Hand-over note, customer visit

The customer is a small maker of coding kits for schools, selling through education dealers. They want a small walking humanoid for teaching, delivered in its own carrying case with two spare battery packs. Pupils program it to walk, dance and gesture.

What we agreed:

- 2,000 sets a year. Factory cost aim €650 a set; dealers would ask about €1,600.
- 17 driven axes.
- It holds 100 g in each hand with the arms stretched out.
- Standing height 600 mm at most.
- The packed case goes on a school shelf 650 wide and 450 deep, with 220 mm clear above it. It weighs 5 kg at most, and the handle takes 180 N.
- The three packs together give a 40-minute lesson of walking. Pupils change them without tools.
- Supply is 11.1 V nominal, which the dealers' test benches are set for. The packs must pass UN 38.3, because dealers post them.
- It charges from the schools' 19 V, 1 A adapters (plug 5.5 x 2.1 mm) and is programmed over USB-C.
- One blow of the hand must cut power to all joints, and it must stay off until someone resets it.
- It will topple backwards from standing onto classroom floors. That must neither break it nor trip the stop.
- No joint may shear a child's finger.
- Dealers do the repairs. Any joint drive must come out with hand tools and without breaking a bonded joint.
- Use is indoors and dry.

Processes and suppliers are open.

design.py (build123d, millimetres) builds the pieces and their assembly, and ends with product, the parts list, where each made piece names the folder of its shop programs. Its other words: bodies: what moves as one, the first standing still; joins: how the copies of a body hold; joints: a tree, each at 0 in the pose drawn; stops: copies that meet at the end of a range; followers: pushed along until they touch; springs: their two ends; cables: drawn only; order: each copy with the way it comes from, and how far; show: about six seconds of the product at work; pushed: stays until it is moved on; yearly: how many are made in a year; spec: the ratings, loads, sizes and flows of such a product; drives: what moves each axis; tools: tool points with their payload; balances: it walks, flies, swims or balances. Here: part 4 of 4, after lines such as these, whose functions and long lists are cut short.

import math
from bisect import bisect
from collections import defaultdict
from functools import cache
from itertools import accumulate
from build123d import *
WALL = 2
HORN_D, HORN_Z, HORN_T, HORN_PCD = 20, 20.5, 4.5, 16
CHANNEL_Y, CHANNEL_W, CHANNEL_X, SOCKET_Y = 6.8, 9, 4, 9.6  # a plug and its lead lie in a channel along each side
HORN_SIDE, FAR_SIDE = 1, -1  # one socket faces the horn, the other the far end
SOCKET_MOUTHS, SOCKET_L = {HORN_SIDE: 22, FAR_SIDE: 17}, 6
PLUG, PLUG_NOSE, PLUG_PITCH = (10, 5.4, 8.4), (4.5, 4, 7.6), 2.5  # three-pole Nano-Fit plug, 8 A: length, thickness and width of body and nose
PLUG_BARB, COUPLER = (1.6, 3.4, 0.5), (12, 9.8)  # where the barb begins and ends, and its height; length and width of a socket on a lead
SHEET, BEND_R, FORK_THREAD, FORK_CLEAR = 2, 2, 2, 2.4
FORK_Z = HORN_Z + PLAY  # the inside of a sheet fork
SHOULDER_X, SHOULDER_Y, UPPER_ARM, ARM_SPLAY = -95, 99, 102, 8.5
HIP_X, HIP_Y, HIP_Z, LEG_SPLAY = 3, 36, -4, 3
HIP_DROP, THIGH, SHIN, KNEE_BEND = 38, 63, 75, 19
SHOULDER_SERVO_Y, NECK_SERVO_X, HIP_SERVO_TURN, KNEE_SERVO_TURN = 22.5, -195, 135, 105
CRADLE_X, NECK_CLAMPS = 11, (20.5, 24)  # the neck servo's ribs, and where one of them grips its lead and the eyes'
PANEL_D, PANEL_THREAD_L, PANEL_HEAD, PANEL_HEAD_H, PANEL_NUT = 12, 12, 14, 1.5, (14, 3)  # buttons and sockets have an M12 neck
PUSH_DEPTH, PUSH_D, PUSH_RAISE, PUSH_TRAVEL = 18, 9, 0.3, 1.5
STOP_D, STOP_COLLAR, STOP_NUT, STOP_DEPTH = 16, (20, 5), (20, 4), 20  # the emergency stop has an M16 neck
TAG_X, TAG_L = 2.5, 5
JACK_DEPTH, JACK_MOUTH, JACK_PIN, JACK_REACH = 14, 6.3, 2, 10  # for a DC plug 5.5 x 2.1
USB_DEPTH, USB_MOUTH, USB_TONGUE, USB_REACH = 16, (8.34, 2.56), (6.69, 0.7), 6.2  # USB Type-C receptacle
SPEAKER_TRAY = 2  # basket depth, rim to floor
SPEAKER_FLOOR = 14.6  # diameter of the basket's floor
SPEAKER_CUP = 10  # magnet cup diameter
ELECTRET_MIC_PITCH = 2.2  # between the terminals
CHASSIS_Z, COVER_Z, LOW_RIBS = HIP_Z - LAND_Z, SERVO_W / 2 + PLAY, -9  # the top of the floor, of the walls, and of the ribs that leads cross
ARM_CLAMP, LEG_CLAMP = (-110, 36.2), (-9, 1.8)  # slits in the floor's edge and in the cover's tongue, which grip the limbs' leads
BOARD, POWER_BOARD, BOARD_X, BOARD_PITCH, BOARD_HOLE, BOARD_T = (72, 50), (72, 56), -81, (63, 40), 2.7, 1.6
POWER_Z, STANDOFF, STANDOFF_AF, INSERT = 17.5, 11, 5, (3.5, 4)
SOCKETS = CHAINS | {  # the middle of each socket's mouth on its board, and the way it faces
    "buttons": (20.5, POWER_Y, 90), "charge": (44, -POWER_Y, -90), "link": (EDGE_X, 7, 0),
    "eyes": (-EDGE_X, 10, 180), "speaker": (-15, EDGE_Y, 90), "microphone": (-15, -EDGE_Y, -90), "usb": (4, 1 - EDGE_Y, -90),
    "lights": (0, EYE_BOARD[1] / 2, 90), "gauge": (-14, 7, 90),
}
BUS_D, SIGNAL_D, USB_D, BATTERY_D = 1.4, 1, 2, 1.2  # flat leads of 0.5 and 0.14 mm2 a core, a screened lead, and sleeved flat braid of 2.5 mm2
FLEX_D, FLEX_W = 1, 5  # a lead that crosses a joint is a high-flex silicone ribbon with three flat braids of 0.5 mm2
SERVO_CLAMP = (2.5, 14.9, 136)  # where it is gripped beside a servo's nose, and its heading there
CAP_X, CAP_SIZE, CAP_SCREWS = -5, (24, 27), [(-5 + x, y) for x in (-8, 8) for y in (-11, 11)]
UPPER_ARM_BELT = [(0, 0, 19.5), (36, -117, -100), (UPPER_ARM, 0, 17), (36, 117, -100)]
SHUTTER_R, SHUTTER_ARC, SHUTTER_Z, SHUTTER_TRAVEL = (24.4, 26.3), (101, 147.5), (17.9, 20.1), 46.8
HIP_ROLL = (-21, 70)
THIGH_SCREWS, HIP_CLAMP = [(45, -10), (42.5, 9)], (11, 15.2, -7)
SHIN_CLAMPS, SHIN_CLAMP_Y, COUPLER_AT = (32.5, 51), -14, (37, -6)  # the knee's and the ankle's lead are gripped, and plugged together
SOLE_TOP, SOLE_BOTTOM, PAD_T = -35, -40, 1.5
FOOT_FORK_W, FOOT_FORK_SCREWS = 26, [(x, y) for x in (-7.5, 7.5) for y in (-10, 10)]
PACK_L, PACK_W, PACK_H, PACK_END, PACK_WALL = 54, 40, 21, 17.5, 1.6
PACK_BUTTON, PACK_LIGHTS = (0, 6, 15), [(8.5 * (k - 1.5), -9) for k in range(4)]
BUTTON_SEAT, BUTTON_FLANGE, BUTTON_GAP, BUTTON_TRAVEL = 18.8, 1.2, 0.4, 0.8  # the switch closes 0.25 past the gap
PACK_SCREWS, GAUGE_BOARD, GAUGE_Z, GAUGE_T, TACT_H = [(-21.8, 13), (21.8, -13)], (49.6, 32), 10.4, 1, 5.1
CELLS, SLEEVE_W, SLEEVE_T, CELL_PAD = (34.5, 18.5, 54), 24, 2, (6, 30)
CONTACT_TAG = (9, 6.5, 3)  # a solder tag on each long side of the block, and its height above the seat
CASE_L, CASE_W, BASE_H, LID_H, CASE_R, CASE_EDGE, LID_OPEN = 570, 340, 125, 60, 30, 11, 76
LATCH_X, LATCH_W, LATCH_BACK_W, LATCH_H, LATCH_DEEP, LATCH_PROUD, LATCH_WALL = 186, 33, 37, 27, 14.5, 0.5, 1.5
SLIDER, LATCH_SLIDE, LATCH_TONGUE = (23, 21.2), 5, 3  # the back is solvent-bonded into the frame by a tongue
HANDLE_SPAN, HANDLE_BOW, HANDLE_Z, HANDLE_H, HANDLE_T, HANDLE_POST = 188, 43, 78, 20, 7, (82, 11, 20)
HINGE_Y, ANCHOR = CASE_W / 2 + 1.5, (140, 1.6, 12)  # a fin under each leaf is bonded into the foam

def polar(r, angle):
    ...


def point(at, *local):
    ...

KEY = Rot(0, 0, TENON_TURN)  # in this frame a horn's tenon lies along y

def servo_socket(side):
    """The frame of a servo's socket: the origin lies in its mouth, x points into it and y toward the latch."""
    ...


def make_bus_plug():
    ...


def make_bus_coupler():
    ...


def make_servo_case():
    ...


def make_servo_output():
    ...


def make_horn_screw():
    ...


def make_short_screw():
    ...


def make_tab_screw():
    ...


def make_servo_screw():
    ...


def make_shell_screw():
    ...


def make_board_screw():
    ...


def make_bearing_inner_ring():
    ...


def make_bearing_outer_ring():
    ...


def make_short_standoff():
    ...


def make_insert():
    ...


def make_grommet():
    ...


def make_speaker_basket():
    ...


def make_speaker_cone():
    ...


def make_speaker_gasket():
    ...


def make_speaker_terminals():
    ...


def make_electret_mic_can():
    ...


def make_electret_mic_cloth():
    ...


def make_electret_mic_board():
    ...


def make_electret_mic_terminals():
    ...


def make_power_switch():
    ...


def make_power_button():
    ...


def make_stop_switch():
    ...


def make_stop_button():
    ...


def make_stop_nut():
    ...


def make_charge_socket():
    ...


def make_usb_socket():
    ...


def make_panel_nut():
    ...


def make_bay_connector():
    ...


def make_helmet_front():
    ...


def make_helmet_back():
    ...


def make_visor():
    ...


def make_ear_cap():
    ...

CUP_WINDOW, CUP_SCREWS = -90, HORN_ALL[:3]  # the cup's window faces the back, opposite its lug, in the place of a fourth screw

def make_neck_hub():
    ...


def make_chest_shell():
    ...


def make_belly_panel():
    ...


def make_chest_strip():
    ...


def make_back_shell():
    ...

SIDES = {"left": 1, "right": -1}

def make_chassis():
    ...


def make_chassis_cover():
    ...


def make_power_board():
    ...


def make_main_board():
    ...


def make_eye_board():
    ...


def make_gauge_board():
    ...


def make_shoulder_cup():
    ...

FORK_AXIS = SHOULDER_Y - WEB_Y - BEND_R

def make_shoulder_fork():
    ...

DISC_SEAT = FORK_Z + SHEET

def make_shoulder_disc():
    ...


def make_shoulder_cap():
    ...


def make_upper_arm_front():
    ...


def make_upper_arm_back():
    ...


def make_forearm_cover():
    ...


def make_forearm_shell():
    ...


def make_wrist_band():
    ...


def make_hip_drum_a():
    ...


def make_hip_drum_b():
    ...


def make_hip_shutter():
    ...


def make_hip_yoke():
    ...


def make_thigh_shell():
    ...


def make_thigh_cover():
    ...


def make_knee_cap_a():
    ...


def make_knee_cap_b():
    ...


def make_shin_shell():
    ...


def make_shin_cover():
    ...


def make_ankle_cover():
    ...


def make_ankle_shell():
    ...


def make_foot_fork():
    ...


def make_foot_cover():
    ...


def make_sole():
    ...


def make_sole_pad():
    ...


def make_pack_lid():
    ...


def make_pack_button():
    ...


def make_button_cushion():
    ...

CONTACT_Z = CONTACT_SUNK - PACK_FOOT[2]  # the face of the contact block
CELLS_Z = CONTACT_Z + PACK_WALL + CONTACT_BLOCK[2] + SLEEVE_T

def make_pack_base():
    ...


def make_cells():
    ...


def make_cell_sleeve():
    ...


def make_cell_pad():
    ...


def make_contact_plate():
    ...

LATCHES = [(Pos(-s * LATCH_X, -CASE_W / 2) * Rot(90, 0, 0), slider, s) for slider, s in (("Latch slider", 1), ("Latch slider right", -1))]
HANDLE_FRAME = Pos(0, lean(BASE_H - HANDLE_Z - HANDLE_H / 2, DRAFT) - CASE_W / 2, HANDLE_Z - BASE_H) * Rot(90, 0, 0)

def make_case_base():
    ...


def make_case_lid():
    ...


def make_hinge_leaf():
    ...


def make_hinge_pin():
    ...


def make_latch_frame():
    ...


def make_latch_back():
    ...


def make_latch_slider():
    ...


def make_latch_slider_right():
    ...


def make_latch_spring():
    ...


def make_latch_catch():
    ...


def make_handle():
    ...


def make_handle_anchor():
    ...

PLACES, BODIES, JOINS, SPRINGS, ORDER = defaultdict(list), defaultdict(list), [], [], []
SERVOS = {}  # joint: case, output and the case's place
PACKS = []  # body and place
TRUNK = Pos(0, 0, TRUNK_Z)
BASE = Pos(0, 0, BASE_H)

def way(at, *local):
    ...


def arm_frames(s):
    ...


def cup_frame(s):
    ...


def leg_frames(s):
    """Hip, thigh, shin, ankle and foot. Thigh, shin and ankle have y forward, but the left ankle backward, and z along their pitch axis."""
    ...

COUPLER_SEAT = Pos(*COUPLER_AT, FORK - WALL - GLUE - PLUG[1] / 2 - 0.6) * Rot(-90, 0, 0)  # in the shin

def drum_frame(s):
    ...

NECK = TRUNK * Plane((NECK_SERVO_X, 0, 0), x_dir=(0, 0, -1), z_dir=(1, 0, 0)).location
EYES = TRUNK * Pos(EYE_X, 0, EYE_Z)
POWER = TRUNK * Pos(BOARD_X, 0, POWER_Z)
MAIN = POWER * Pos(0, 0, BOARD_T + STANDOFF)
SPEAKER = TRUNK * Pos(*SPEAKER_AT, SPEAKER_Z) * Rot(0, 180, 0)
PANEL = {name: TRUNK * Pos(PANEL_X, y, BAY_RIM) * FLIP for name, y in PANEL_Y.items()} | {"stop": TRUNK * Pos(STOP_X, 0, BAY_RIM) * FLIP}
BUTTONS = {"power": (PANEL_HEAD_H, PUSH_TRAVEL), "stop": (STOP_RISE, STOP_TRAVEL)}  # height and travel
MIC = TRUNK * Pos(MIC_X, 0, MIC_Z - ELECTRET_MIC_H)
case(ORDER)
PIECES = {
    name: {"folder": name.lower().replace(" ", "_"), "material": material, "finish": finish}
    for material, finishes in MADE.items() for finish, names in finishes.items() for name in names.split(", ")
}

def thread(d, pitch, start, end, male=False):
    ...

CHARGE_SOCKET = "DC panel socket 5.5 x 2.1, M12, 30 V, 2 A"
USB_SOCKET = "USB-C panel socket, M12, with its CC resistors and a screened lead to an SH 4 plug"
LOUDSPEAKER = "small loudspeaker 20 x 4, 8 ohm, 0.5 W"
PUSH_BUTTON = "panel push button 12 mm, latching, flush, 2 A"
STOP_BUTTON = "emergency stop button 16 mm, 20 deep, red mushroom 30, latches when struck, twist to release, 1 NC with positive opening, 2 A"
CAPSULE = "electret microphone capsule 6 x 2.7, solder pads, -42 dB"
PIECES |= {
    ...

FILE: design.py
    "Servo screw": {"bought": "ISO7045 M2x8", "finish": "blackened steel"},
    "Shell screw": {"bought": "TAPPING 2.2x9.5"},
    "Board screw": {"bought": "TAPPING 2.2x6.5"},
    "Insert": {"bought": "INSERT M2.5x4"},
    "Short standoff": {
        "bought": "male-female hexagon standoff M2.5 x 11 + 6, 5 across flats, brass",
        "material": "brass",
        "finish": "brass",
        "grams": 2,
        "threads": [thread(2.5, 0.45, (0, 0, 0), (0, 0, -6), True), thread(2.5, 0.45, (0, 0, STANDOFF), (0, 0, STANDOFF - 7))],
    },
    "Speaker basket": {"bought": LOUDSPEAKER, "material": "zinc steel", "finish": "zinc steel", "grams": 2.3},
    "Speaker cone": {"bought": LOUDSPEAKER, "material": "paper or polyester film", "finish": "black", "grams": 0.08, "flexible": True},
    "Speaker gasket": {"bought": LOUDSPEAKER, "material": "grey board", "finish": "grey", "grams": 0.04},
    "Speaker terminals": {"bought": LOUDSPEAKER, "material": "epoxy board with solder pads", "finish": "green", "grams": 0.03},
    "Microphone can": {"bought": CAPSULE, "material": "aluminium", "finish": "aluminium", "grams": 0.16},
    "Microphone cloth": {"bought": CAPSULE, "material": "polyester cloth", "finish": "black", "grams": 0.001},
    "Microphone board": {"bought": CAPSULE, "material": "glass epoxy board", "finish": "green", "grams": 0.084},
    "Microphone terminals": {"bought": CAPSULE, "material": "tinned copper", "finish": "tin", "grams": 0.004},
    "Button cushion": {
        "bought": "self-adhesive foam ring 16.6 x 12.6 x 8, soft open-cell polyurethane", "material": "foam", "finish": "black foam", "grams": 0.03
    },
    "Cell sleeve": {
        "bought": "self-adhesive foam strip 24 x 2.5, soft open-cell polyurethane", "material": "foam", "finish": "black foam", "grams": 0.3
    },
    "Cell pad": {"bought": "self-adhesive foam pad 30 x 6 x 3, soft open-cell polyurethane", "material": "foam", "finish": "black foam", "grams": 0.02},
    "Grommet": {"bought": "open grommet for a 14 hole in sheet 2, bore 11, EPDM", "material": "rubber EPDM", "finish": "black rubber", "grams": 0.6},
    "Bay connector": {
        "bought": "battery blade header for a board, 4 blades at 3.5, 20 A each", "material": "tinned copper", "finish": "black plastic", "grams": 3.5
    },
    "Contact plate": {
        "bought": "battery blade socket, 4 shrouded contacts at 3.5 (minus, plus, plus, minus), 20 A each, two solder tags",
        "material": "PA6-GF30",
        "finish": "black plastic",
        "grams": 4,
    },
    "Cells": {
        "bought": "lithium polymer battery 3S, 11.1 V, 900 mAh, 25C (45C for 10 s), with thermistor, fuse and balancing protection board on top",
        "material": "lithium polymer",
        "finish": "blue plastic",
        "grams": 78,
    },
}
for unit, part, bought, grams, d, pitch, nut in (
    ("Power", "switch", PUSH_BUTTON, 5, PANEL_D, 0.75, PANEL_NUT),
    ("Stop", "switch", STOP_BUTTON, 12, STOP_D, 1, STOP_NUT),
    ("Charge", "socket", CHARGE_SOCKET, 4, PANEL_D, 0.75, PANEL_NUT),
    ("USB", "socket", USB_SOCKET, 7, PANEL_D, 0.75, PANEL_NUT),
):
    metal = {"bought": bought, "material": "nickel brass", "finish": "nickel"}
    PIECES[f"{unit} {part}"] = metal | {"grams": grams, "threads": [thread(d, pitch, (0, 0, 0), (0, 0, -PANEL_THREAD_L), True)]}
    PIECES[f"{unit} nut"] = metal | {"grams": 1.1, "threads": [thread(d, pitch, (0, 0, -WALL), (0, 0, -WALL - nut[1]))]}
PIECES["Power button"] = {"bought": PUSH_BUTTON, "material": "nickel brass", "finish": "nickel", "grams": 0.8}
PIECES["Stop button"] = {"bought": STOP_BUTTON, "material": "PC", "finish": "#c0281e plastic", "grams": 6}
PIECES["Shoulder fork"]["threads"] = [
    thread(FORK_THREAD, 0.4, (x, s * FORK_Z, BEND_R + FORK_AXIS + y), (x, s * DISC_SEAT, BEND_R + FORK_AXIS + y))
    for x, y in CAP_SCREWS for s in (-1, 1)
]
PIECES["Foot fork"]["threads"] = [thread(FORK_THREAD, 0.4, (x, y, 0), (x, y, -SHEET)) for x, y in FOOT_FORK_SCREWS]


def hinge(name, on, moves, at, axis, low, high):
    return {"name": name, "type": "hinge", "on": on, "moves": moves, "at": point(at, 0, 0, 0), "axis": list(axis), "range": [low, high]}


def limb_joints(side):
    s, name = SIDES[side], lambda part: f"{side} {part}"
    (pitch, upper, fore), (hip, thigh, shin, ankle, foot) = arm_frames(s), leg_frames(s)
    outward, forward = (0, 0, s), way(thigh, 0, 0, 1)
    return [
        hinge(name("shoulder pitch"), "trunk", name("shoulder"), pitch * Pos(0, SHOULDER_SERVO_Y), (0, -1, 0), -120, 120),
        hinge(name("shoulder roll"), name("shoulder"), name("upper arm"), upper, outward, -ARM_SPLAY, 150 - ARM_SPLAY),
        hinge(name("elbow"), name("upper arm"), name("forearm"), fore, outward, ARM_SPLAY - 90, ARM_SPLAY + 90),
        hinge(name("hip roll"), "trunk", name("hip"), hip, outward, *(end - LEG_SPLAY for end in HIP_ROLL)),
        hinge(name("hip pitch"), name("hip"), name("thigh"), thigh, forward, -60, 60),
        hinge(name("knee"), name("thigh"), name("shin"), shin, way(thigh, 0, 0, -1), -KNEE_BEND, 80 - KNEE_BEND),
        hinge(name("ankle pitch"), name("shin"), name("ankle"), ankle, forward, -30 - KNEE_BEND, 60 - KNEE_BEND),
        hinge(name("ankle roll"), name("ankle"), name("foot"), foot, outward, LEG_SPLAY - 35, LEG_SPLAY + 35),
    ]


AXES = [hinge("neck", "trunk", "head", NECK, (-1, 0, 0), -80, 80), *limb_joints("left"), *limb_joints("right")]
SHUTTERS = [hinge(f"{side} shutter", "trunk", f"{side} shutter", drum_frame(s), (0, 0, s), 0, SHUTTER_TRAVEL) for side, s in SIDES.items()]
SOLE_X = point(leg_frames(1)[4], 0, 0, SOLE_BOTTOM - PAD_T)[0]
LID_BACK, LIFT, STAND_X = 30, 150, CASE_L / 2 + 40
LIFTED_OUT = {"after": {"lid": LID_BACK, "unpack.slide": LIFT}}  # the buttons in its back are worked only then
SQUAT = 22
# how far the trunk sinks in a squat
CROUCH = round(THIGH - polar(THIGH, SQUAT)[0] + polar(SHIN, KNEE_BEND)[0] - polar(SHIN, KNEE_BEND + SQUAT)[0], 1)
CASE_JOINTS = [
    {
        "name": "unpack", "type": "turn-slide", "on": "case", "moves": "trunk", "at": [STAND_X, 0, SOLE_X - STAND_X - CROUCH],
        "axis": [0, 0, 1], "about": [0, 1, 0], "range": {"slide": [0, LIFT], "turn": [0, 90]}, "loose": True,
    } | LIFTED_OUT,
    # The grip on the pins holds the lid near upright (0.07 N m against an estimated 0.25 or more); lower down it only brakes its fall
    hinge("lid", "case", "lid", BASE * Pos(0, HINGE_Y), (-1, 0, 0), -LID_OPEN, 180 - LID_OPEN)
    | {"holds_by": ["Hinge pin-1", "Hinge leaf-2"], "after": {"latch 1": LATCH_SLIDE, "latch 2": LATCH_SLIDE}},
    *(
        {
            "name": f"latch {k}", "type": "slide", "on": "case", "moves": f"slider {k}", "at": point(BASE * at, 0, -LATCH_H / 2, 0),
            "axis": [s, 0, 0], "range": [0, LATCH_SLIDE],
        }
        for k, (at, _, s) in enumerate(LATCHES, 1)
    ),
    *(
        {
            "name": f"gauge {k}", "type": "slide", "on": body, "moves": f"button {k}", "at": point(at, *PACK_BUTTON[:2], PACK_H),
            "axis": way(at, 0, 0, -1), "range": [0, BUTTON_TRAVEL], "holds_by": "hand",
        } | (LIFTED_OUT if body == "trunk" else {})
        for k, (body, at) in enumerate(PACKS, 1)
    ),
    *(
        {
            "name": name, "type": "slide", "on": "trunk", "moves": f"{name} button", "at": point(PANEL[name], 0, 0, height),
            "axis": way(PANEL[name], 0, 0, -1), "range": [0, travel], "holds_by": [f"{name.title()} switch-1", f"{name.title()} button-1"],
        } | LIFTED_OUT
        for name, (height, travel) in BUTTONS.items()
    ),
]
STOPS = [
    {"joint": "lid", "at": -LID_OPEN, "between": ["Case lid-1", "Case base-1"]},
    *(
        {"joint": f"latch {k}", "at": end, "between": [f"{slider}-1", f"Latch frame-{k}"]}
        for k, (_, slider, _) in enumerate(LATCHES, 1) for end in (0, LATCH_SLIDE)
    ),
    *(
        {"joint": f"gauge {k}", "at": end, "between": [f"Pack button-{k}", f"{piece}-{k}"]}
        for k in range(1, len(PACKS) + 1) for end, piece in ((0, "Pack lid"), (BUTTON_TRAVEL, "Gauge board"))
    ),
    *(
        {"joint": f"{side} shutter", "at": end, "between": [f"Hip shutter-{k}", SERVOS[f"{side} hip roll"][0]]}
        for k, side in enumerate(SIDES, 1) for end in (0, SHUTTER_TRAVEL)
    ),
]


# ======== Cables
# A bus lead is a flat cable of three cores (supply, ground, data) and the link lead one of four; each is drawn as one strand of
# its thickness, and the leads end at the boards without their keyed plugs


def lead(d, *runs, finish="black rubber", apart=None, twist=0):
    """A cable through runs of (body, frame, points); a point with two numbers lies at z = 0.
    With apart it is one wire of a pair, and starts that far from the middle; the pair turns by twist along its last run but one."""
    spots = [(body, Vector(point(at, *p))) for body, at, points in runs for p in points]
    chords = [b - a for (_, a), (_, b) in zip(spots, spots[1:])]
    ways = [w.normalized() for w in (chords[0], *(a / a.dot(a) + b / b.dot(b) for a, b in zip(chords, chords[1:])), chords[-1])]
    twists = [twist / len(points) if k == len(runs) - 2 else 0 for k, (_, _, points) in enumerate(runs) for _ in points]
    for k, w in enumerate(ways if apart else ()):
        apart = (apart - w * apart.dot(w)).normalized().rotate(Axis((0, 0, 0), w), twists[k]) * (apart.length if k < 3 else d / 2 + 0.05)
        spots[k] = (spots[k][0], spots[k][1] + apart)
    return {"d": d, "finish": finish, "through": [[body, [round(v, 2) for v in p], [round(v, 3) for v in w]] for (body, p), w in zip(spots, ways)]}


def pair(d, apart, *runs, twist=0):
    """A red and a black wire; apart points to the red one, the plus, in the first run's frame."""
    apart = Vector(way(runs[0][1], *apart))
    return [lead(d, *runs, finish=finish, apart=apart * s, twist=twist) for s, finish in ((1, "red rubber"), (-1, "black rubber"))]


def back(run):
    return (*run[:2], run[2][::-1])


def from_board(board, socket, body="trunk", plug=10, height=BOARD_T + 2.4, depth=4):
    x, y, turn = SOCKETS[socket]
    return body, board * Pos(x, y, height) * Rot(0, 0, turn), [(-depth, 0), (plug - 2, 0), (plug, 0)]


def from_plug(body, at):
    """From the contacts of the socket whose frame is at, out of the back of its plug."""
    return body, at, [(2, 0), (1 - PLUG[0], 0), (-PLUG[0], 0)]


def from_servo(joint, side, body, *points):
    """Out of one of a servo's plugs, and on through points in the servo's frame."""
    _, socket, plug = from_plug(body, servo_socket(side))
    return body, SERVOS[joint][2], [*(point(socket, *p) for p in plug), *points]


def from_clamp(joint, body):
    """Out of the plug that faces the horn, and through the clamp beside the servo's nose."""
    x, y, heading = SERVO_CLAMP
    return from_servo(joint, HORN_SIDE, body, (7.5, 11), *(point(Pos(x, y) * Rot(0, 0, heading), u, 0) for u in (-1, 1)))


def through_hub(body, window, aside=0):
    """In through the window of a hollow hub, and along its bore."""
    return body, window, [(14, aside, 4), (10, aside, 4.8), (3.5, aside, 10), (0.5, aside, 18)]


def in_trunk(*points, s=1):
    return "trunk", TRUNK, [(x, s * y, z) for x, y, z in points]


def arm_leads(side):
    s, (pitch, roll, elbow) = SIDES[side], (f"{side} {joint}" for joint in ("shoulder pitch", "shoulder roll", "elbow"))
    link, (x, y), wall = f"{side} upper arm", ARM_CLAMP, -UPPER_ARM_BELT[0][2]
    if s > 0:
        above = [(-99.3, 42.5, 20.8), (-94.5, 43.6, 18.3), (-91.3, 39.3, 16), (-93, 33, 15.4), (-97.5, 27.3, 15), (-102, 23.3, 11.8)]
        below = [(-125, 22.7, -11), (-126, 23.8, -14.5), (-123, 26.3, -17), (-117, 29.3, -15.5), (-112.5, 33.3, -14.3)]
    else:
        above = [(-106, 43, 21.9), (-118, 41, 21.5), (-129, 32, 20.5), (-132.8, 24, 16), (-130.3, 22.5, 10.8), (-126, 22.5, 9.6)]
        below = [(-103, 22.9, -11.3), (-101.7, 26.3, -14.3), (-104, 31.3, -14.8), (-107.7, 34.5, -14.6)]
    # This loop hangs under the hub, and gives the 30 mm that the shoulder winds up.
    hanging = [(x, y + 0.6, -28), (x + 3.6, y + 3.3, -35.5), (-98.5, 43.6, -36.6), (-93, 46.4, -30), (-93.7, 47, -21)]
    over_the_nose = [(8, 11), (3.5, 14), (-4, 14.3), (-9.3, 10.7), (-12, 4.8), (-14.3, 1.1), (wall + 2, 0), (wall, 0)]
    return [
        lead(BUS_D, from_board(POWER, f"{side} arm"), in_trunk(*above, s=s), back(from_servo(pitch, s, "trunk"))),
        lead(
            FLEX_D,
            from_servo(pitch, -s, "trunk"),
            in_trunk(*below, (x, y, CHASSIS_Z), (x, y, CHASSIS_Z - WALL), *hanging, s=s),
            through_hub(f"{side} shoulder", cup_frame(s) * Rot(0, 0, CUP_WINDOW)),
            back(from_servo(roll, HORN_SIDE, link, *over_the_nose, (-25.4, 2.4), (-28, 8.8), (-24.8, 15.4), (-16.7, 19.3), (-8, 22.5), (-4.4, 30))),
        ),
        lead(
            BUS_D,
            from_servo(roll, FAR_SIDE, link, (36, -SOCKET_Y), (46, -8), (UPPER_ARM / 2, 0)),
            back(from_servo(elbow, FAR_SIDE, link, (36, -SOCKET_Y), (46, -8))),
        ),
    ]


def leg_leads(side):
    s, (hip, frame, shin, ankle, _) = SIDES[side], leg_frames(SIDES[side])
    roll, pitch, knee, tilt, rock = (f"{side} {joint}" for joint in ("hip roll", "hip pitch", "knee", "ankle pitch", "ankle roll"))
    thigh, link, carrier = f"{side} thigh", f"{side} shin", f"{side} ankle"
    (x, y, z), (u, v), (knee_x, ankle_x) = HIP_CLAMP, LEG_CLAMP, SHIN_CLAMPS
    # A loop of R 8 rolls in the thigh's hollow front, and gives the 31 mm that hip roll and hip pitch draw out.
    thigh_loop = [
        (8.3, 10.1, -0.7), (6.3, 12.2, -3.3), (7.3, 14.5, -6.1), (x - 1, y, z), (x + 1, y, z), (21, y - 0.1, z - 0.2),
        *((27 + a, y + 4.2 + b / 2, b * 0.85) for a, b in (polar(8.4, turn) for turn in range(-90, 91, 45))),
        (21, 23.1, 7.2), (8, 20.3, 5.4), (-2, 16, 2.8), (-10.5, 10, 0.8), (-14.6, 3.5, s),
    ]
    # Two loops roll side by side in the shin, between its bridge and its back wall: R 7.5 or more at the ends of knee's and ankle's travel.
    knee_loop = [(19, 9.9, 0.5), (29, 12, 2.2), (41, 14, 2.8), (51, 9.5, 2.8), (53.8, -1, 2.8), (49.5, -10.5, 2.2), (41, -14, 0.8)]
    ankle_loop = [(64, 17.8, -0.6), (54, 15, -2), (42, 11, -2.8), (33.5, 4.5, -2.8), (32.2, -4.8, -2.8), (38.5, -12, -2), (45, -13.8, -0.7)]
    gripped = lambda at, way: [(at - way, SHIN_CLAMP_Y), (at + way, SHIN_CLAMP_Y)]
    round_the_back = [
        (31.5, 10.7, -0.8), (33.4, 14.2, -4.4), (31, 15.9, -10.3), (27.3, 14.7, -16.8), (26.4, 8.5, -20.8), (28.8, 2.2, -22.3), (33.8, 0.2, -22.6), (37.3, 0, -20.6)
    ]
    return [
        lead(
            BUS_D,
            from_board(POWER, f"{side} hip"),
            in_trunk((-82.5, 44.3, 23), (-66, 46, 25.5), (-52, 41, 23.5), (-45.3, 34, 17.8), (-42.7, 27.5, 15.7), (-41.7, 20, 15.6), s=s),
            in_trunk((-40, 14.8, 12), (-37, 12, 3), s=s),
            back(from_servo(roll, FAR_SIDE, "trunk", (35, -SOCKET_Y), (40, -10, s * 0.8))),
        ),
        lead(
            FLEX_D,
            from_board(POWER, f"{side} leg"),
            in_trunk((-69.5, 43.3, 22), (-57, 41, 26), (-44, 32, 28.3), (-30, 20, 28.3), (-17, 8, 25.5), (u - 1, v + 0.6, 20), s=s),
            in_trunk((u, v, COVER_Z + WALL), (u, v, COVER_Z), (u + 0.3, v + 0.5, 5), (u + 3, v + 4.3, -1.7), s=s),
            ("trunk", SERVOS[roll][2], [(20, 13.5), (11, 13.6), (3.5, 14.4)]),
            (f"{side} hip", hip, [(13.5, -6 * s), (18.5, -2.3 * s)]),
            back(from_servo(pitch, HORN_SIDE, thigh, *thigh_loop)),
        ),
        lead(
            BUS_D,
            from_servo(pitch, FAR_SIDE, thigh, (32.5, -9.4), (37.5, -4.5, -1.6), (37.6, 3, -6.5), (37.3, 11, -9.5), (38.8, 18, -10)),
            (thigh, frame, [(39.2, 24.3, -9), (40.4, 29.1, -5.3), (43.8, 29, -1.4)]),
            back(from_servo(knee, FAR_SIDE, thigh)),
        ),
        lead(
            FLEX_D,
            from_clamp(knee, thigh),
            (link, shin, [*knee_loop, *gripped(knee_x, -1), (26.5, -13.6, 2.3), (22.8, -11, 9.3), (22, -7.6, 16.6), (24, -6.2, 20.2)]),
            back(from_plug(link, shin * COUPLER_SEAT)),
        ),
        lead(
            FLEX_D,
            from_clamp(tilt, carrier),
            (link, shin, [*ankle_loop, *gripped(ankle_x, 1), (55.6, -14, 1.8), (57.2, -13.3, 7.5), (55.2, -10, 15.5), (52.5, -6.7, 20)]),
            (link, shin * COUPLER_SEAT, [(COUPLER[0], 0), (COUPLER[0] - 1, 0), (SOCKET_L, 0)]),
        ),
        lead(
            BUS_D,
            from_servo(tilt, FAR_SIDE, carrier),
            (carrier, ankle, [(a, s * b, c) for a, b, c in round_the_back]),
            back(from_servo(rock, FAR_SIDE, carrier)),
        ),
    ]


def from_panel(name, depth, x=0):
    """Away from the back of a button or socket."""
    return "trunk", PANEL[name], [(x, 0, -depth), (x, 0, -depth - 2)]


def trunk_leads():
    terminal, tags, stop_tags = (0, -(SPEAKER_FLOOR + SPEAKER_CUP) / 4), PUSH_DEPTH + TAG_L, STOP_DEPTH + TAG_L
    window, cradle = NECK * Pos(0, 0, HORN_Z) * KEY, lambda y: [(NECK_SERVO_X + CRADLE_X + x, y, 0) for x in (1, -1)]
    # The leads from the back run under the chassis and up its sides.
    rise = lambda x: [(x - 10, 36.5, -24.5), (x - 3, 42.5, -19), (x, 43.5, -6), (x + 1, 44, 8)]
    pole = lambda x: ("trunk", from_board(POWER, "buttons")[1], [(-4, x), (3, x), (5, x)])
    return [
        lead(SIGNAL_D, from_panel("power", tags, -TAG_X), in_trunk((-96.5, 25.5, -24.6), *rise(-72), (-68, 42, 16.5), (-63.5, 37.5, 21)), back(pole(2))),
        lead(
            SIGNAL_D, from_panel("power", tags, TAG_X), in_trunk((-91.3, 24.6, -25.4), *rise(-70), (-66, 43, 15.5), (-61.3, 38, 20.7)), back(pole(0)),
            finish="red rubber",
        ),
        lead(  # the stop button lies in series with the power button
            SIGNAL_D,
            from_panel("stop", stop_tags, TAG_X),
            in_trunk((-119.3, 1.7, -23.9), (-104, 10.5, -24), (-96.5, 16.8, -24.6), (-94.5, 20.7, -26.8)),
            back(from_panel("power", tags - 1, TAG_X + 0.3)),
        ),
        lead(
            SIGNAL_D,
            from_panel("stop", stop_tags, -TAG_X),
            in_trunk((-125.5, 3, -23.3), (-112, 9.5, -22.2), (-95, 14, -22.3), (-84, 25, -24.3), *rise(-68), (-64, 44, 14.5), (-59.2, 38.5, 20.4)),
            back(pole(-2)),
            finish="blue rubber",
        ),
        *pair(
            SIGNAL_D,
            (-TAG_X, 0, 0),
            from_panel("charge", JACK_DEPTH + TAG_L),
            in_trunk((-95, 5, -27), (-85, 24, -24.3), *rise(-68), (-62, 44.5, 16), (-52, 43, 19.6), (-42, 40.3, 21.3), (-38, 37.3, 21.5), s=-1),
            back(from_board(POWER, "charge", plug=5)),
            twist=65,
        ),
        lead(
            USB_D,
            from_panel("usb", USB_DEPTH),
            in_trunk((-93.5, 27.5, -28), *rise(-72), (-73.5, 48.8, 18), (-76, 47.3, 27.5), (-77, 38.5, 32.5), s=-1),
            back(from_board(MAIN, "usb", plug=5, height=BOARD_T + 1.5)),
        ),
        lead(SIGNAL_D, from_board(POWER, "link", plug=4), in_trunk((-34.3, 7, 27.8)), back(from_board(MAIN, "link", plug=4))),
        lead(  # a loop beside the hub gives the 25 mm that the neck draws out
            FLEX_D,
            from_board(POWER, "neck", plug=8),
            in_trunk((-130.5, -0.8, 16), (-131.5, -1.5, 7), (-138, -1.5, 1)),
            back(through_hub("trunk", window, -1.5)),
            ("head", TRUNK, [(-170.4, 15.5, -15.6), (-170.2, 23.5, -17.6), (-170.3, 29, -12), (-172.2, 27.3, -4.4), (-177, 22.2, -0.8), *cradle(NECK_CLAMPS[0])]),
            back(from_servo("neck", HORN_SIDE, "head", (7.3, 10.8), (3.3, 15, 1.5), (0.6, 19.4, 5.5))),
        ),
        *pair(  # a second loop, beyond the clamp, lets the face be lifted off
            SIGNAL_D,
            (0, -1, 0),
            from_board(MAIN, "eyes", plug=5),
            in_trunk((-127.5, 7, 29), (-130, 3, 14), (-137.5, 1.8, 2)),
            back(through_hub("trunk", window, 1.4)),
            ("head", TRUNK, [(-171.8, 18.5, -14.6), (-172, 28, -16.6), (-171, 35, -11), (-170.6, 33, -3.2), (-176, 25.8, -0.3), *cradle(NECK_CLAMPS[1])]),
            ("head", TRUNK, [(-192, 27, -2), (-198, 38, -13), (-207, 41, -21), (-219, 38, -17), (-222, 39, 0), (-212, 39, 15), (-206, 36, 22)]),
            back(from_board(EYES, "lights", "head", 5)),
            twist=130,
        ),
        *pair(
            SIGNAL_D,
            (SPEAKER_CUP / 10, 0, 0),
            ("trunk", SPEAKER, [(*terminal, -SPEAKER_TRAY - 1.3), (*terminal, -SPEAKER_TRAY - 2.4)]),
            in_trunk((-127, 24.4, -24), (-137, 24.4, -24.3), (-143.3, 24.5, -18.5), (-144, 27, 0)),
            in_trunk((-142, 28, 17), (-130, 33, 26), (-108, 37, 32), (-99, 35.5, 33.8)),
            back(from_board(MAIN, "speaker", plug=5)),
        ),
        *pair(  # long enough to plug in with the chest held 100 above the board
            SIGNAL_D,
            (-ELECTRET_MIC_PITCH / 2, 0, 0),
            ("trunk", MIC, [(0, 0, -0.2), (0, -0.1, -0.7), (0.3, -4.2, -4.2), (3, -11, -2.5)]),
            in_trunk((-105, -14, 39), (-96, -7, 40.5), (-88, 5, 40.5), (-75, 7, 40), (-68, -4, 39.5), (-73, -19, 39), (-83, -32, 36.5), (-92, -36.5, 34.8)),
            back(from_board(MAIN, "microphone", plug=5)),
        ),
    ]

def pack_leads(body, at):
    x, edge, (u, v, high) = SOCKETS["gauge"][0], GAUGE_BOARD[1] / 2, CONTACT_TAG
    end, low, top = CELLS[0] / 2 + 0.85, CONTACT_Z + PACK_WALL + high + BATTERY_D / 2, CELLS_Z + CELLS[2] + BATTERY_D / 2
    # Each braid runs up one end of the cells to their protection board, with a bow that lets them float in their foam.
    elbow = [(end - 5 + a, low + 5 + b) for a, b in (polar(5, turn) for turn in (-90, -45, 0))]
    bow = [(end + a, top + b) for a, b in ((0, -15), (0, -14), (0.3, -9.8), (1, -7.2), (1.9, -3.7), (0.7, -0.7), (-2.1, 0.3), (-5, 0))]
    braid = [(u - 2, low), (end - 5.5, low), *elbow, (end, low + 5.5), *bow]
    return [
        *(
            lead(BATTERY_D, (body, at, [(s * a, -s * v, z) for a, z in braid]), finish=finish)
            for s, finish in ((1, "red rubber"), (-1, "black rubber"))
        ),
        *pair(
            0.8,
            (0, -0.5, 0),
            from_board(at * Pos(0, 0, GAUGE_Z), "gauge", body, 6.5, GAUGE_T + 1.5),
            (body, at, [(x, edge + 0.4, 11.7), (x, edge + 1.3, 8.8), (x, edge + 0.2, 5.9), (x, edge - 2.7, 4.7), (x, CELLS[1] / 2, 4.7)]),
        ),
    ]


CABLES = [
    *trunk_leads(),
    *(cable for side in SIDES for cable in arm_leads(side) + leg_leads(side)),
    *(cable for body, at in PACKS for cable in pack_leads(body, at)),
]


# ======== The robot at work


def pose(seconds, height=None, **angles):
    names = lambda key: [key] if key.startswith(("left", "right", "neck")) else [f"{side} {key}" for side in SIDES]
    moves = {name: angle for key, angle in angles.items() for name in names(key.replace("_", " "))}
    return {"move": moves | {"unpack.slide": CROUCH if height is None else height}, "seconds": seconds}


def stride(lifted, other):
    leg = {"hip_roll": 10, "hip_pitch": 40, "knee": 60, "ankle_pitch": 20, "ankle_roll": -10}
    angles = {f"{lifted}_{joint}": angle for joint, angle in leg.items()} | {f"{other}_{joint}": 0 for joint in leg}
    return pose(0.7, **angles, **{f"{other}_shoulder_pitch": 50, f"{lifted}_shoulder_pitch": -30})


SHOW = [
    {"move": {"lid": LID_BACK}, "seconds": 0.3},
    {"move": {"unpack.slide": LIFT}, "seconds": 0.4},
    {"move": {"unpack.turn": 90}, "seconds": 0.7},
    {"move": {"unpack.slide": CROUCH}, "seconds": 0.3},
    pose(0.8, neck=50, left_shoulder_roll=110, left_elbow=55, right_shoulder_roll=20, right_shoulder_pitch=90, right_elbow=-45),
    pose(
        0.8, neck=-50, right_shoulder_roll=110, right_elbow=55, left_shoulder_roll=20, left_shoulder_pitch=90, left_elbow=-45, right_shoulder_pitch=0
    ),
    pose(0.7, 0, neck=0, shoulder_pitch=80, shoulder_roll=15, elbow=0, hip_pitch=SQUAT, knee=2 * SQUAT, ankle_pitch=SQUAT),
    pose(0.5, shoulder_pitch=0, shoulder_roll=25, hip_pitch=0, knee=0, ankle_pitch=0),
    stride("left", "right"),
    stride("right", "left"),
    pose(0.5, hip_roll=0, hip_pitch=0, knee=0, ankle_pitch=0, ankle_roll=0, shoulder_pitch=0, shoulder_roll=0),
]


def copies(piece, shape):
    return [at * shape for at in PLACES[piece]]


if __name__ == "__main__":
    assembly = Compound(children=[
        *copies("Case base", make_case_base()),  # Case base
        *copies("Handle", make_handle()),  # Handle
        *copies("Handle anchor", make_handle_anchor()),  # Handle anchor
        *copies("Case lid", make_case_lid()),  # Case lid
        *copies("Latch frame", make_latch_frame()),  # Latch frame
        *copies("Latch slider", make_latch_slider()),  # Latch slider
        *copies("Latch slider right", make_latch_slider_right()),  # Latch slider right
        *copies("Latch spring", make_latch_spring()),  # Latch spring
        *copies("Latch back", make_latch_back()),  # Latch back
        *copies("Latch catch", make_latch_catch()),  # Latch catch
        *copies("Hinge leaf", make_hinge_leaf()),  # Hinge leaf
        *copies("Pack lid", make_pack_lid()),  # Pack lid
        *copies("Pack button", make_pack_button()),  # Pack button
        *copies("Gauge board", make_gauge_board()),  # Gauge board
        *copies("Button cushion", make_button_cushion()),  # Button cushion
        *copies("Board screw", make_board_screw()),  # Board screw
        *copies("Pack base", make_pack_base()),  # Pack base
        *copies("Contact plate", make_contact_plate()),  # Contact plate
        *copies("Cells", make_cells()),  # Cells
        *copies("Cell sleeve", make_cell_sleeve()),  # Cell sleeve
        *copies("Cell pad", make_cell_pad()),  # Cell pad
        *copies("Chassis", make_chassis()),  # Chassis
        *copies("Neck hub", make_neck_hub()),  # Neck hub
        *copies("Bearing inner ring", make_bearing_inner_ring()),  # Bearing inner ring
        *copies("Bearing outer ring", make_bearing_outer_ring()),  # Bearing outer ring
        *copies("Servo case", make_servo_case()),  # Servo case
        *copies("Servo output", make_servo_output()),  # Servo output
        *copies("Bus plug", make_bus_plug()),  # Bus plug
        *copies("Bus coupler", make_bus_coupler()),  # Bus coupler
        *copies("Horn screw", make_horn_screw()),  # Horn screw
        *copies("Servo screw", make_servo_screw()),  # Servo screw
        *copies("Chassis cover", make_chassis_cover()),  # Chassis cover
        *copies("Insert", make_insert()),  # Insert
        *copies("Shoulder cup", make_shoulder_cup()),  # Shoulder cup
        *copies("Shoulder fork", make_shoulder_fork()),  # Shoulder fork
        *copies("Grommet", make_grommet()),  # Grommet
        *copies("Upper arm back", make_upper_arm_back()),  # Upper arm back
        *copies("Upper arm front", make_upper_arm_front()),  # Upper arm front
        *copies("Shell screw", make_shell_screw()),  # Shell screw
        *copies("Forearm shell", make_forearm_shell()),  # Forearm shell
        *copies("Forearm cover", make_forearm_cover()),  # Forearm cover
        *copies("Wrist band", make_wrist_band()),  # Wrist band
        *copies("Shoulder disc", make_shoulder_disc()),  # Shoulder disc
        *copies("Short screw", make_short_screw()),  # Short screw
        *copies("Shoulder cap", make_shoulder_cap()),  # Shoulder cap
        *copies("Hip shutter", make_hip_shutter()),  # Hip shutter
        *copies("Hip drum a", make_hip_drum_a()),  # Hip drum a
        *copies("Hip drum b", make_hip_drum_b()),  # Hip drum b
        *copies("Thigh cover", make_thigh_cover()),  # Thigh cover
        *copies("Thigh shell", make_thigh_shell()),  # Thigh shell
        *copies("Knee cap a", make_knee_cap_a()),  # Knee cap a
        *copies("Knee cap b", make_knee_cap_b()),  # Knee cap b
        *copies("Shin shell", make_shin_shell()),  # Shin shell
        *copies("Ankle shell", make_ankle_shell()),  # Ankle shell
        *copies("Ankle cover", make_ankle_cover()),  # Ankle cover
        *copies("Foot fork", make_foot_fork()),  # Foot fork
        *copies("Sole", make_sole()),  # Sole
        *copies("Foot cover", make_foot_cover()),  # Foot cover
        *copies("Sole pad", make_sole_pad()),  # Sole pad
        *copies("Shin cover", make_shin_cover()),  # Shin cover
        *copies("Hip yoke", make_hip_yoke()),  # Hip yoke
        *copies("Tab screw", make_tab_screw()),  # Tab screw
        *copies("Back shell", make_back_shell()),  # Back shell
        *copies("Speaker gasket", make_speaker_gasket()),  # Speaker gasket
        *copies("Speaker basket", make_speaker_basket()),  # Speaker basket
        *copies("Speaker cone", make_speaker_cone()),  # Speaker cone
        *copies("Speaker terminals", make_speaker_terminals()),  # Speaker terminals
        *copies("Bay connector", make_bay_connector()),  # Bay connector
        *copies("Stop button", make_stop_button()),  # Stop button
        *copies("Stop switch", make_stop_switch()),  # Stop switch
        *copies("Stop nut", make_stop_nut()),  # Stop nut
        *copies("Power button", make_power_button()),  # Power button
        *copies("Power switch", make_power_switch()),  # Power switch
        *copies("Power nut", make_panel_nut()),  # Power nut
        *copies("Charge socket", make_charge_socket()),  # Charge socket
        *copies("Charge nut", make_panel_nut()),  # Charge nut
        *copies("USB socket", make_usb_socket()),  # USB socket
        *copies("USB nut", make_panel_nut()),  # USB nut
        *copies("Power board", make_power_board()),  # Power board
        *copies("Short standoff", make_short_standoff()),  # Short standoff
        *copies("Main board", make_main_board()),  # Main board
        *copies("Chest shell", make_chest_shell()),  # Chest shell
        *copies("Belly panel", make_belly_panel()),  # Belly panel
        *copies("Chest strip", make_chest_strip()),  # Chest strip
        *copies("Microphone can", make_electret_mic_can()),  # Microphone can
        *copies("Microphone cloth", make_electret_mic_cloth()),  # Microphone cloth
        *copies("Microphone board", make_electret_mic_board()),  # Microphone board
        *copies("Microphone terminals", make_electret_mic_terminals()),  # Microphone terminals
        *copies("Helmet back", make_helmet_back()),  # Helmet back
        *copies("Ear cap", make_ear_cap()),  # Ear cap
        *copies("Helmet front", make_helmet_front()),  # Helmet front
        *copies("Visor", make_visor()),  # Visor
        *copies("Eye board", make_eye_board()),  # Eye board
        *copies("Hinge pin", make_hinge_pin()),  # Hinge pin
    ])

product = {
    "name": "17-axis teaching humanoid in its foam case",
    "yearly": 2000,
    "pieces": PIECES,
    "bodies": BODIES,
    "joins": JOINS,
    "joints": CASE_JOINTS + AXES + SHUTTERS,
    "followers": [
        {"joint": f"{side} shutter", "between": [f"Hip shutter-{k}", f"Hip drum a-{k}"], "pushed": True} for k, side in enumerate(SIDES, 1)
    ],
    "stops": STOPS,
    "springs": SPRINGS,
    # About a third of the stall torque is rated, and the servo's own 2 A limit sets the peak. On one leg a hip or ankle roll bears about 1 N m.
    "drives": [
        {"joint": joint, "by": [case, output], "rated": 1.1, "peak": 2.2, "speed": 312, "brake": False}
        for joint, (case, output, _) in SERVOS.items()
    ],
    "tools": [{"on": f"Forearm shell-{k}", "at": point(arm_frames(s)[2], 76, 0, 0), "payload_kg": 0.1} for k, s in enumerate(SIDES.values(), 1)],
    "balances": True,
    # Rails: the pack gives 11.1 V (12.6 V full), 22 A without end and 40 A for 10 s, through two blades a pole (40 A) on the power board.
    # Servo rail, 11.1 V, 17 A with every servo at its rated torque (1 A) and 34 A with every servo at its limit (2 A): a 30 A fuse and two
    # P-channel switches, which the stop button or the power button opens, feed seven chains. Each servo has its own driver and encoder.
    # The switches hold themselves on from the rail that they feed: after a stop it stays dead until the button is twisted free and
    # the controller starts it again.
    #   Each leg (hip pitch, knee, ankle pitch, ankle roll): 8 A at most, resettable fuse 4 A.
    #   Each arm (shoulder pitch, shoulder roll, elbow): 6 A at most, resettable fuse 3 A.
    #   Each hip roll, and the neck: 2 A at most, resettable fuse 1.5 A.
    # Every bus plug and lead bears 8 A, and a resettable fuse opens by twice its rating. There are no brakes and no fans.
    # Logic rail, 11.1 V, 0.3 A: it has its own fuse ahead of the servos', and its own switch, which only the power button opens; with that
    # out, 0.05 mA is drawn from the pack. The link lead takes it, the bus signal and the start and stop signal to the main board.
    # 3.3 V, 0.6 A, from a step-down converter there: controller with radio (USB lead), inertial sensor, bus driver, amplifier (speaker lead),
    # microphone stage (microphone lead). The eye lead takes the logic rail and one switched return through the neck, 30 mA.
    # Charging: a 19 V, 1 A adapter (any from 17 to 26 V) plugs into the back. A step-down charger on the power board gives the pack in the bay
    # 0.8 A and then 12.6 V, never more, and stops at 0.13 A; it draws 0.6 A. The pack's own board balances its cells and reads their thermistor.
    # In each pack two braids join the cells to the contact block, whose poles suit either way round, and a lead feeds the charge gauge.
    # Walking draws about 3 A in the mean, so a pack lasts a quarter of an hour of it.
    "cables": CABLES,
    "order": ORDER,
    "show": SHOW,
    # The mass is an estimate: robot 2600 g, spare packs and fittings 350 g, and 22.5 litres of bead foam at 55 g a litre.
    "spec": {
        "grams": 4200,
        "volts": 11.1,
        "loads": [{"on": "Handle-1", "newtons": 180, "way": [0, -1, 0], "at": point(BASE * HANDLE_FRAME, 0, 0, HANDLE_BOW - 1)}],
    },
}
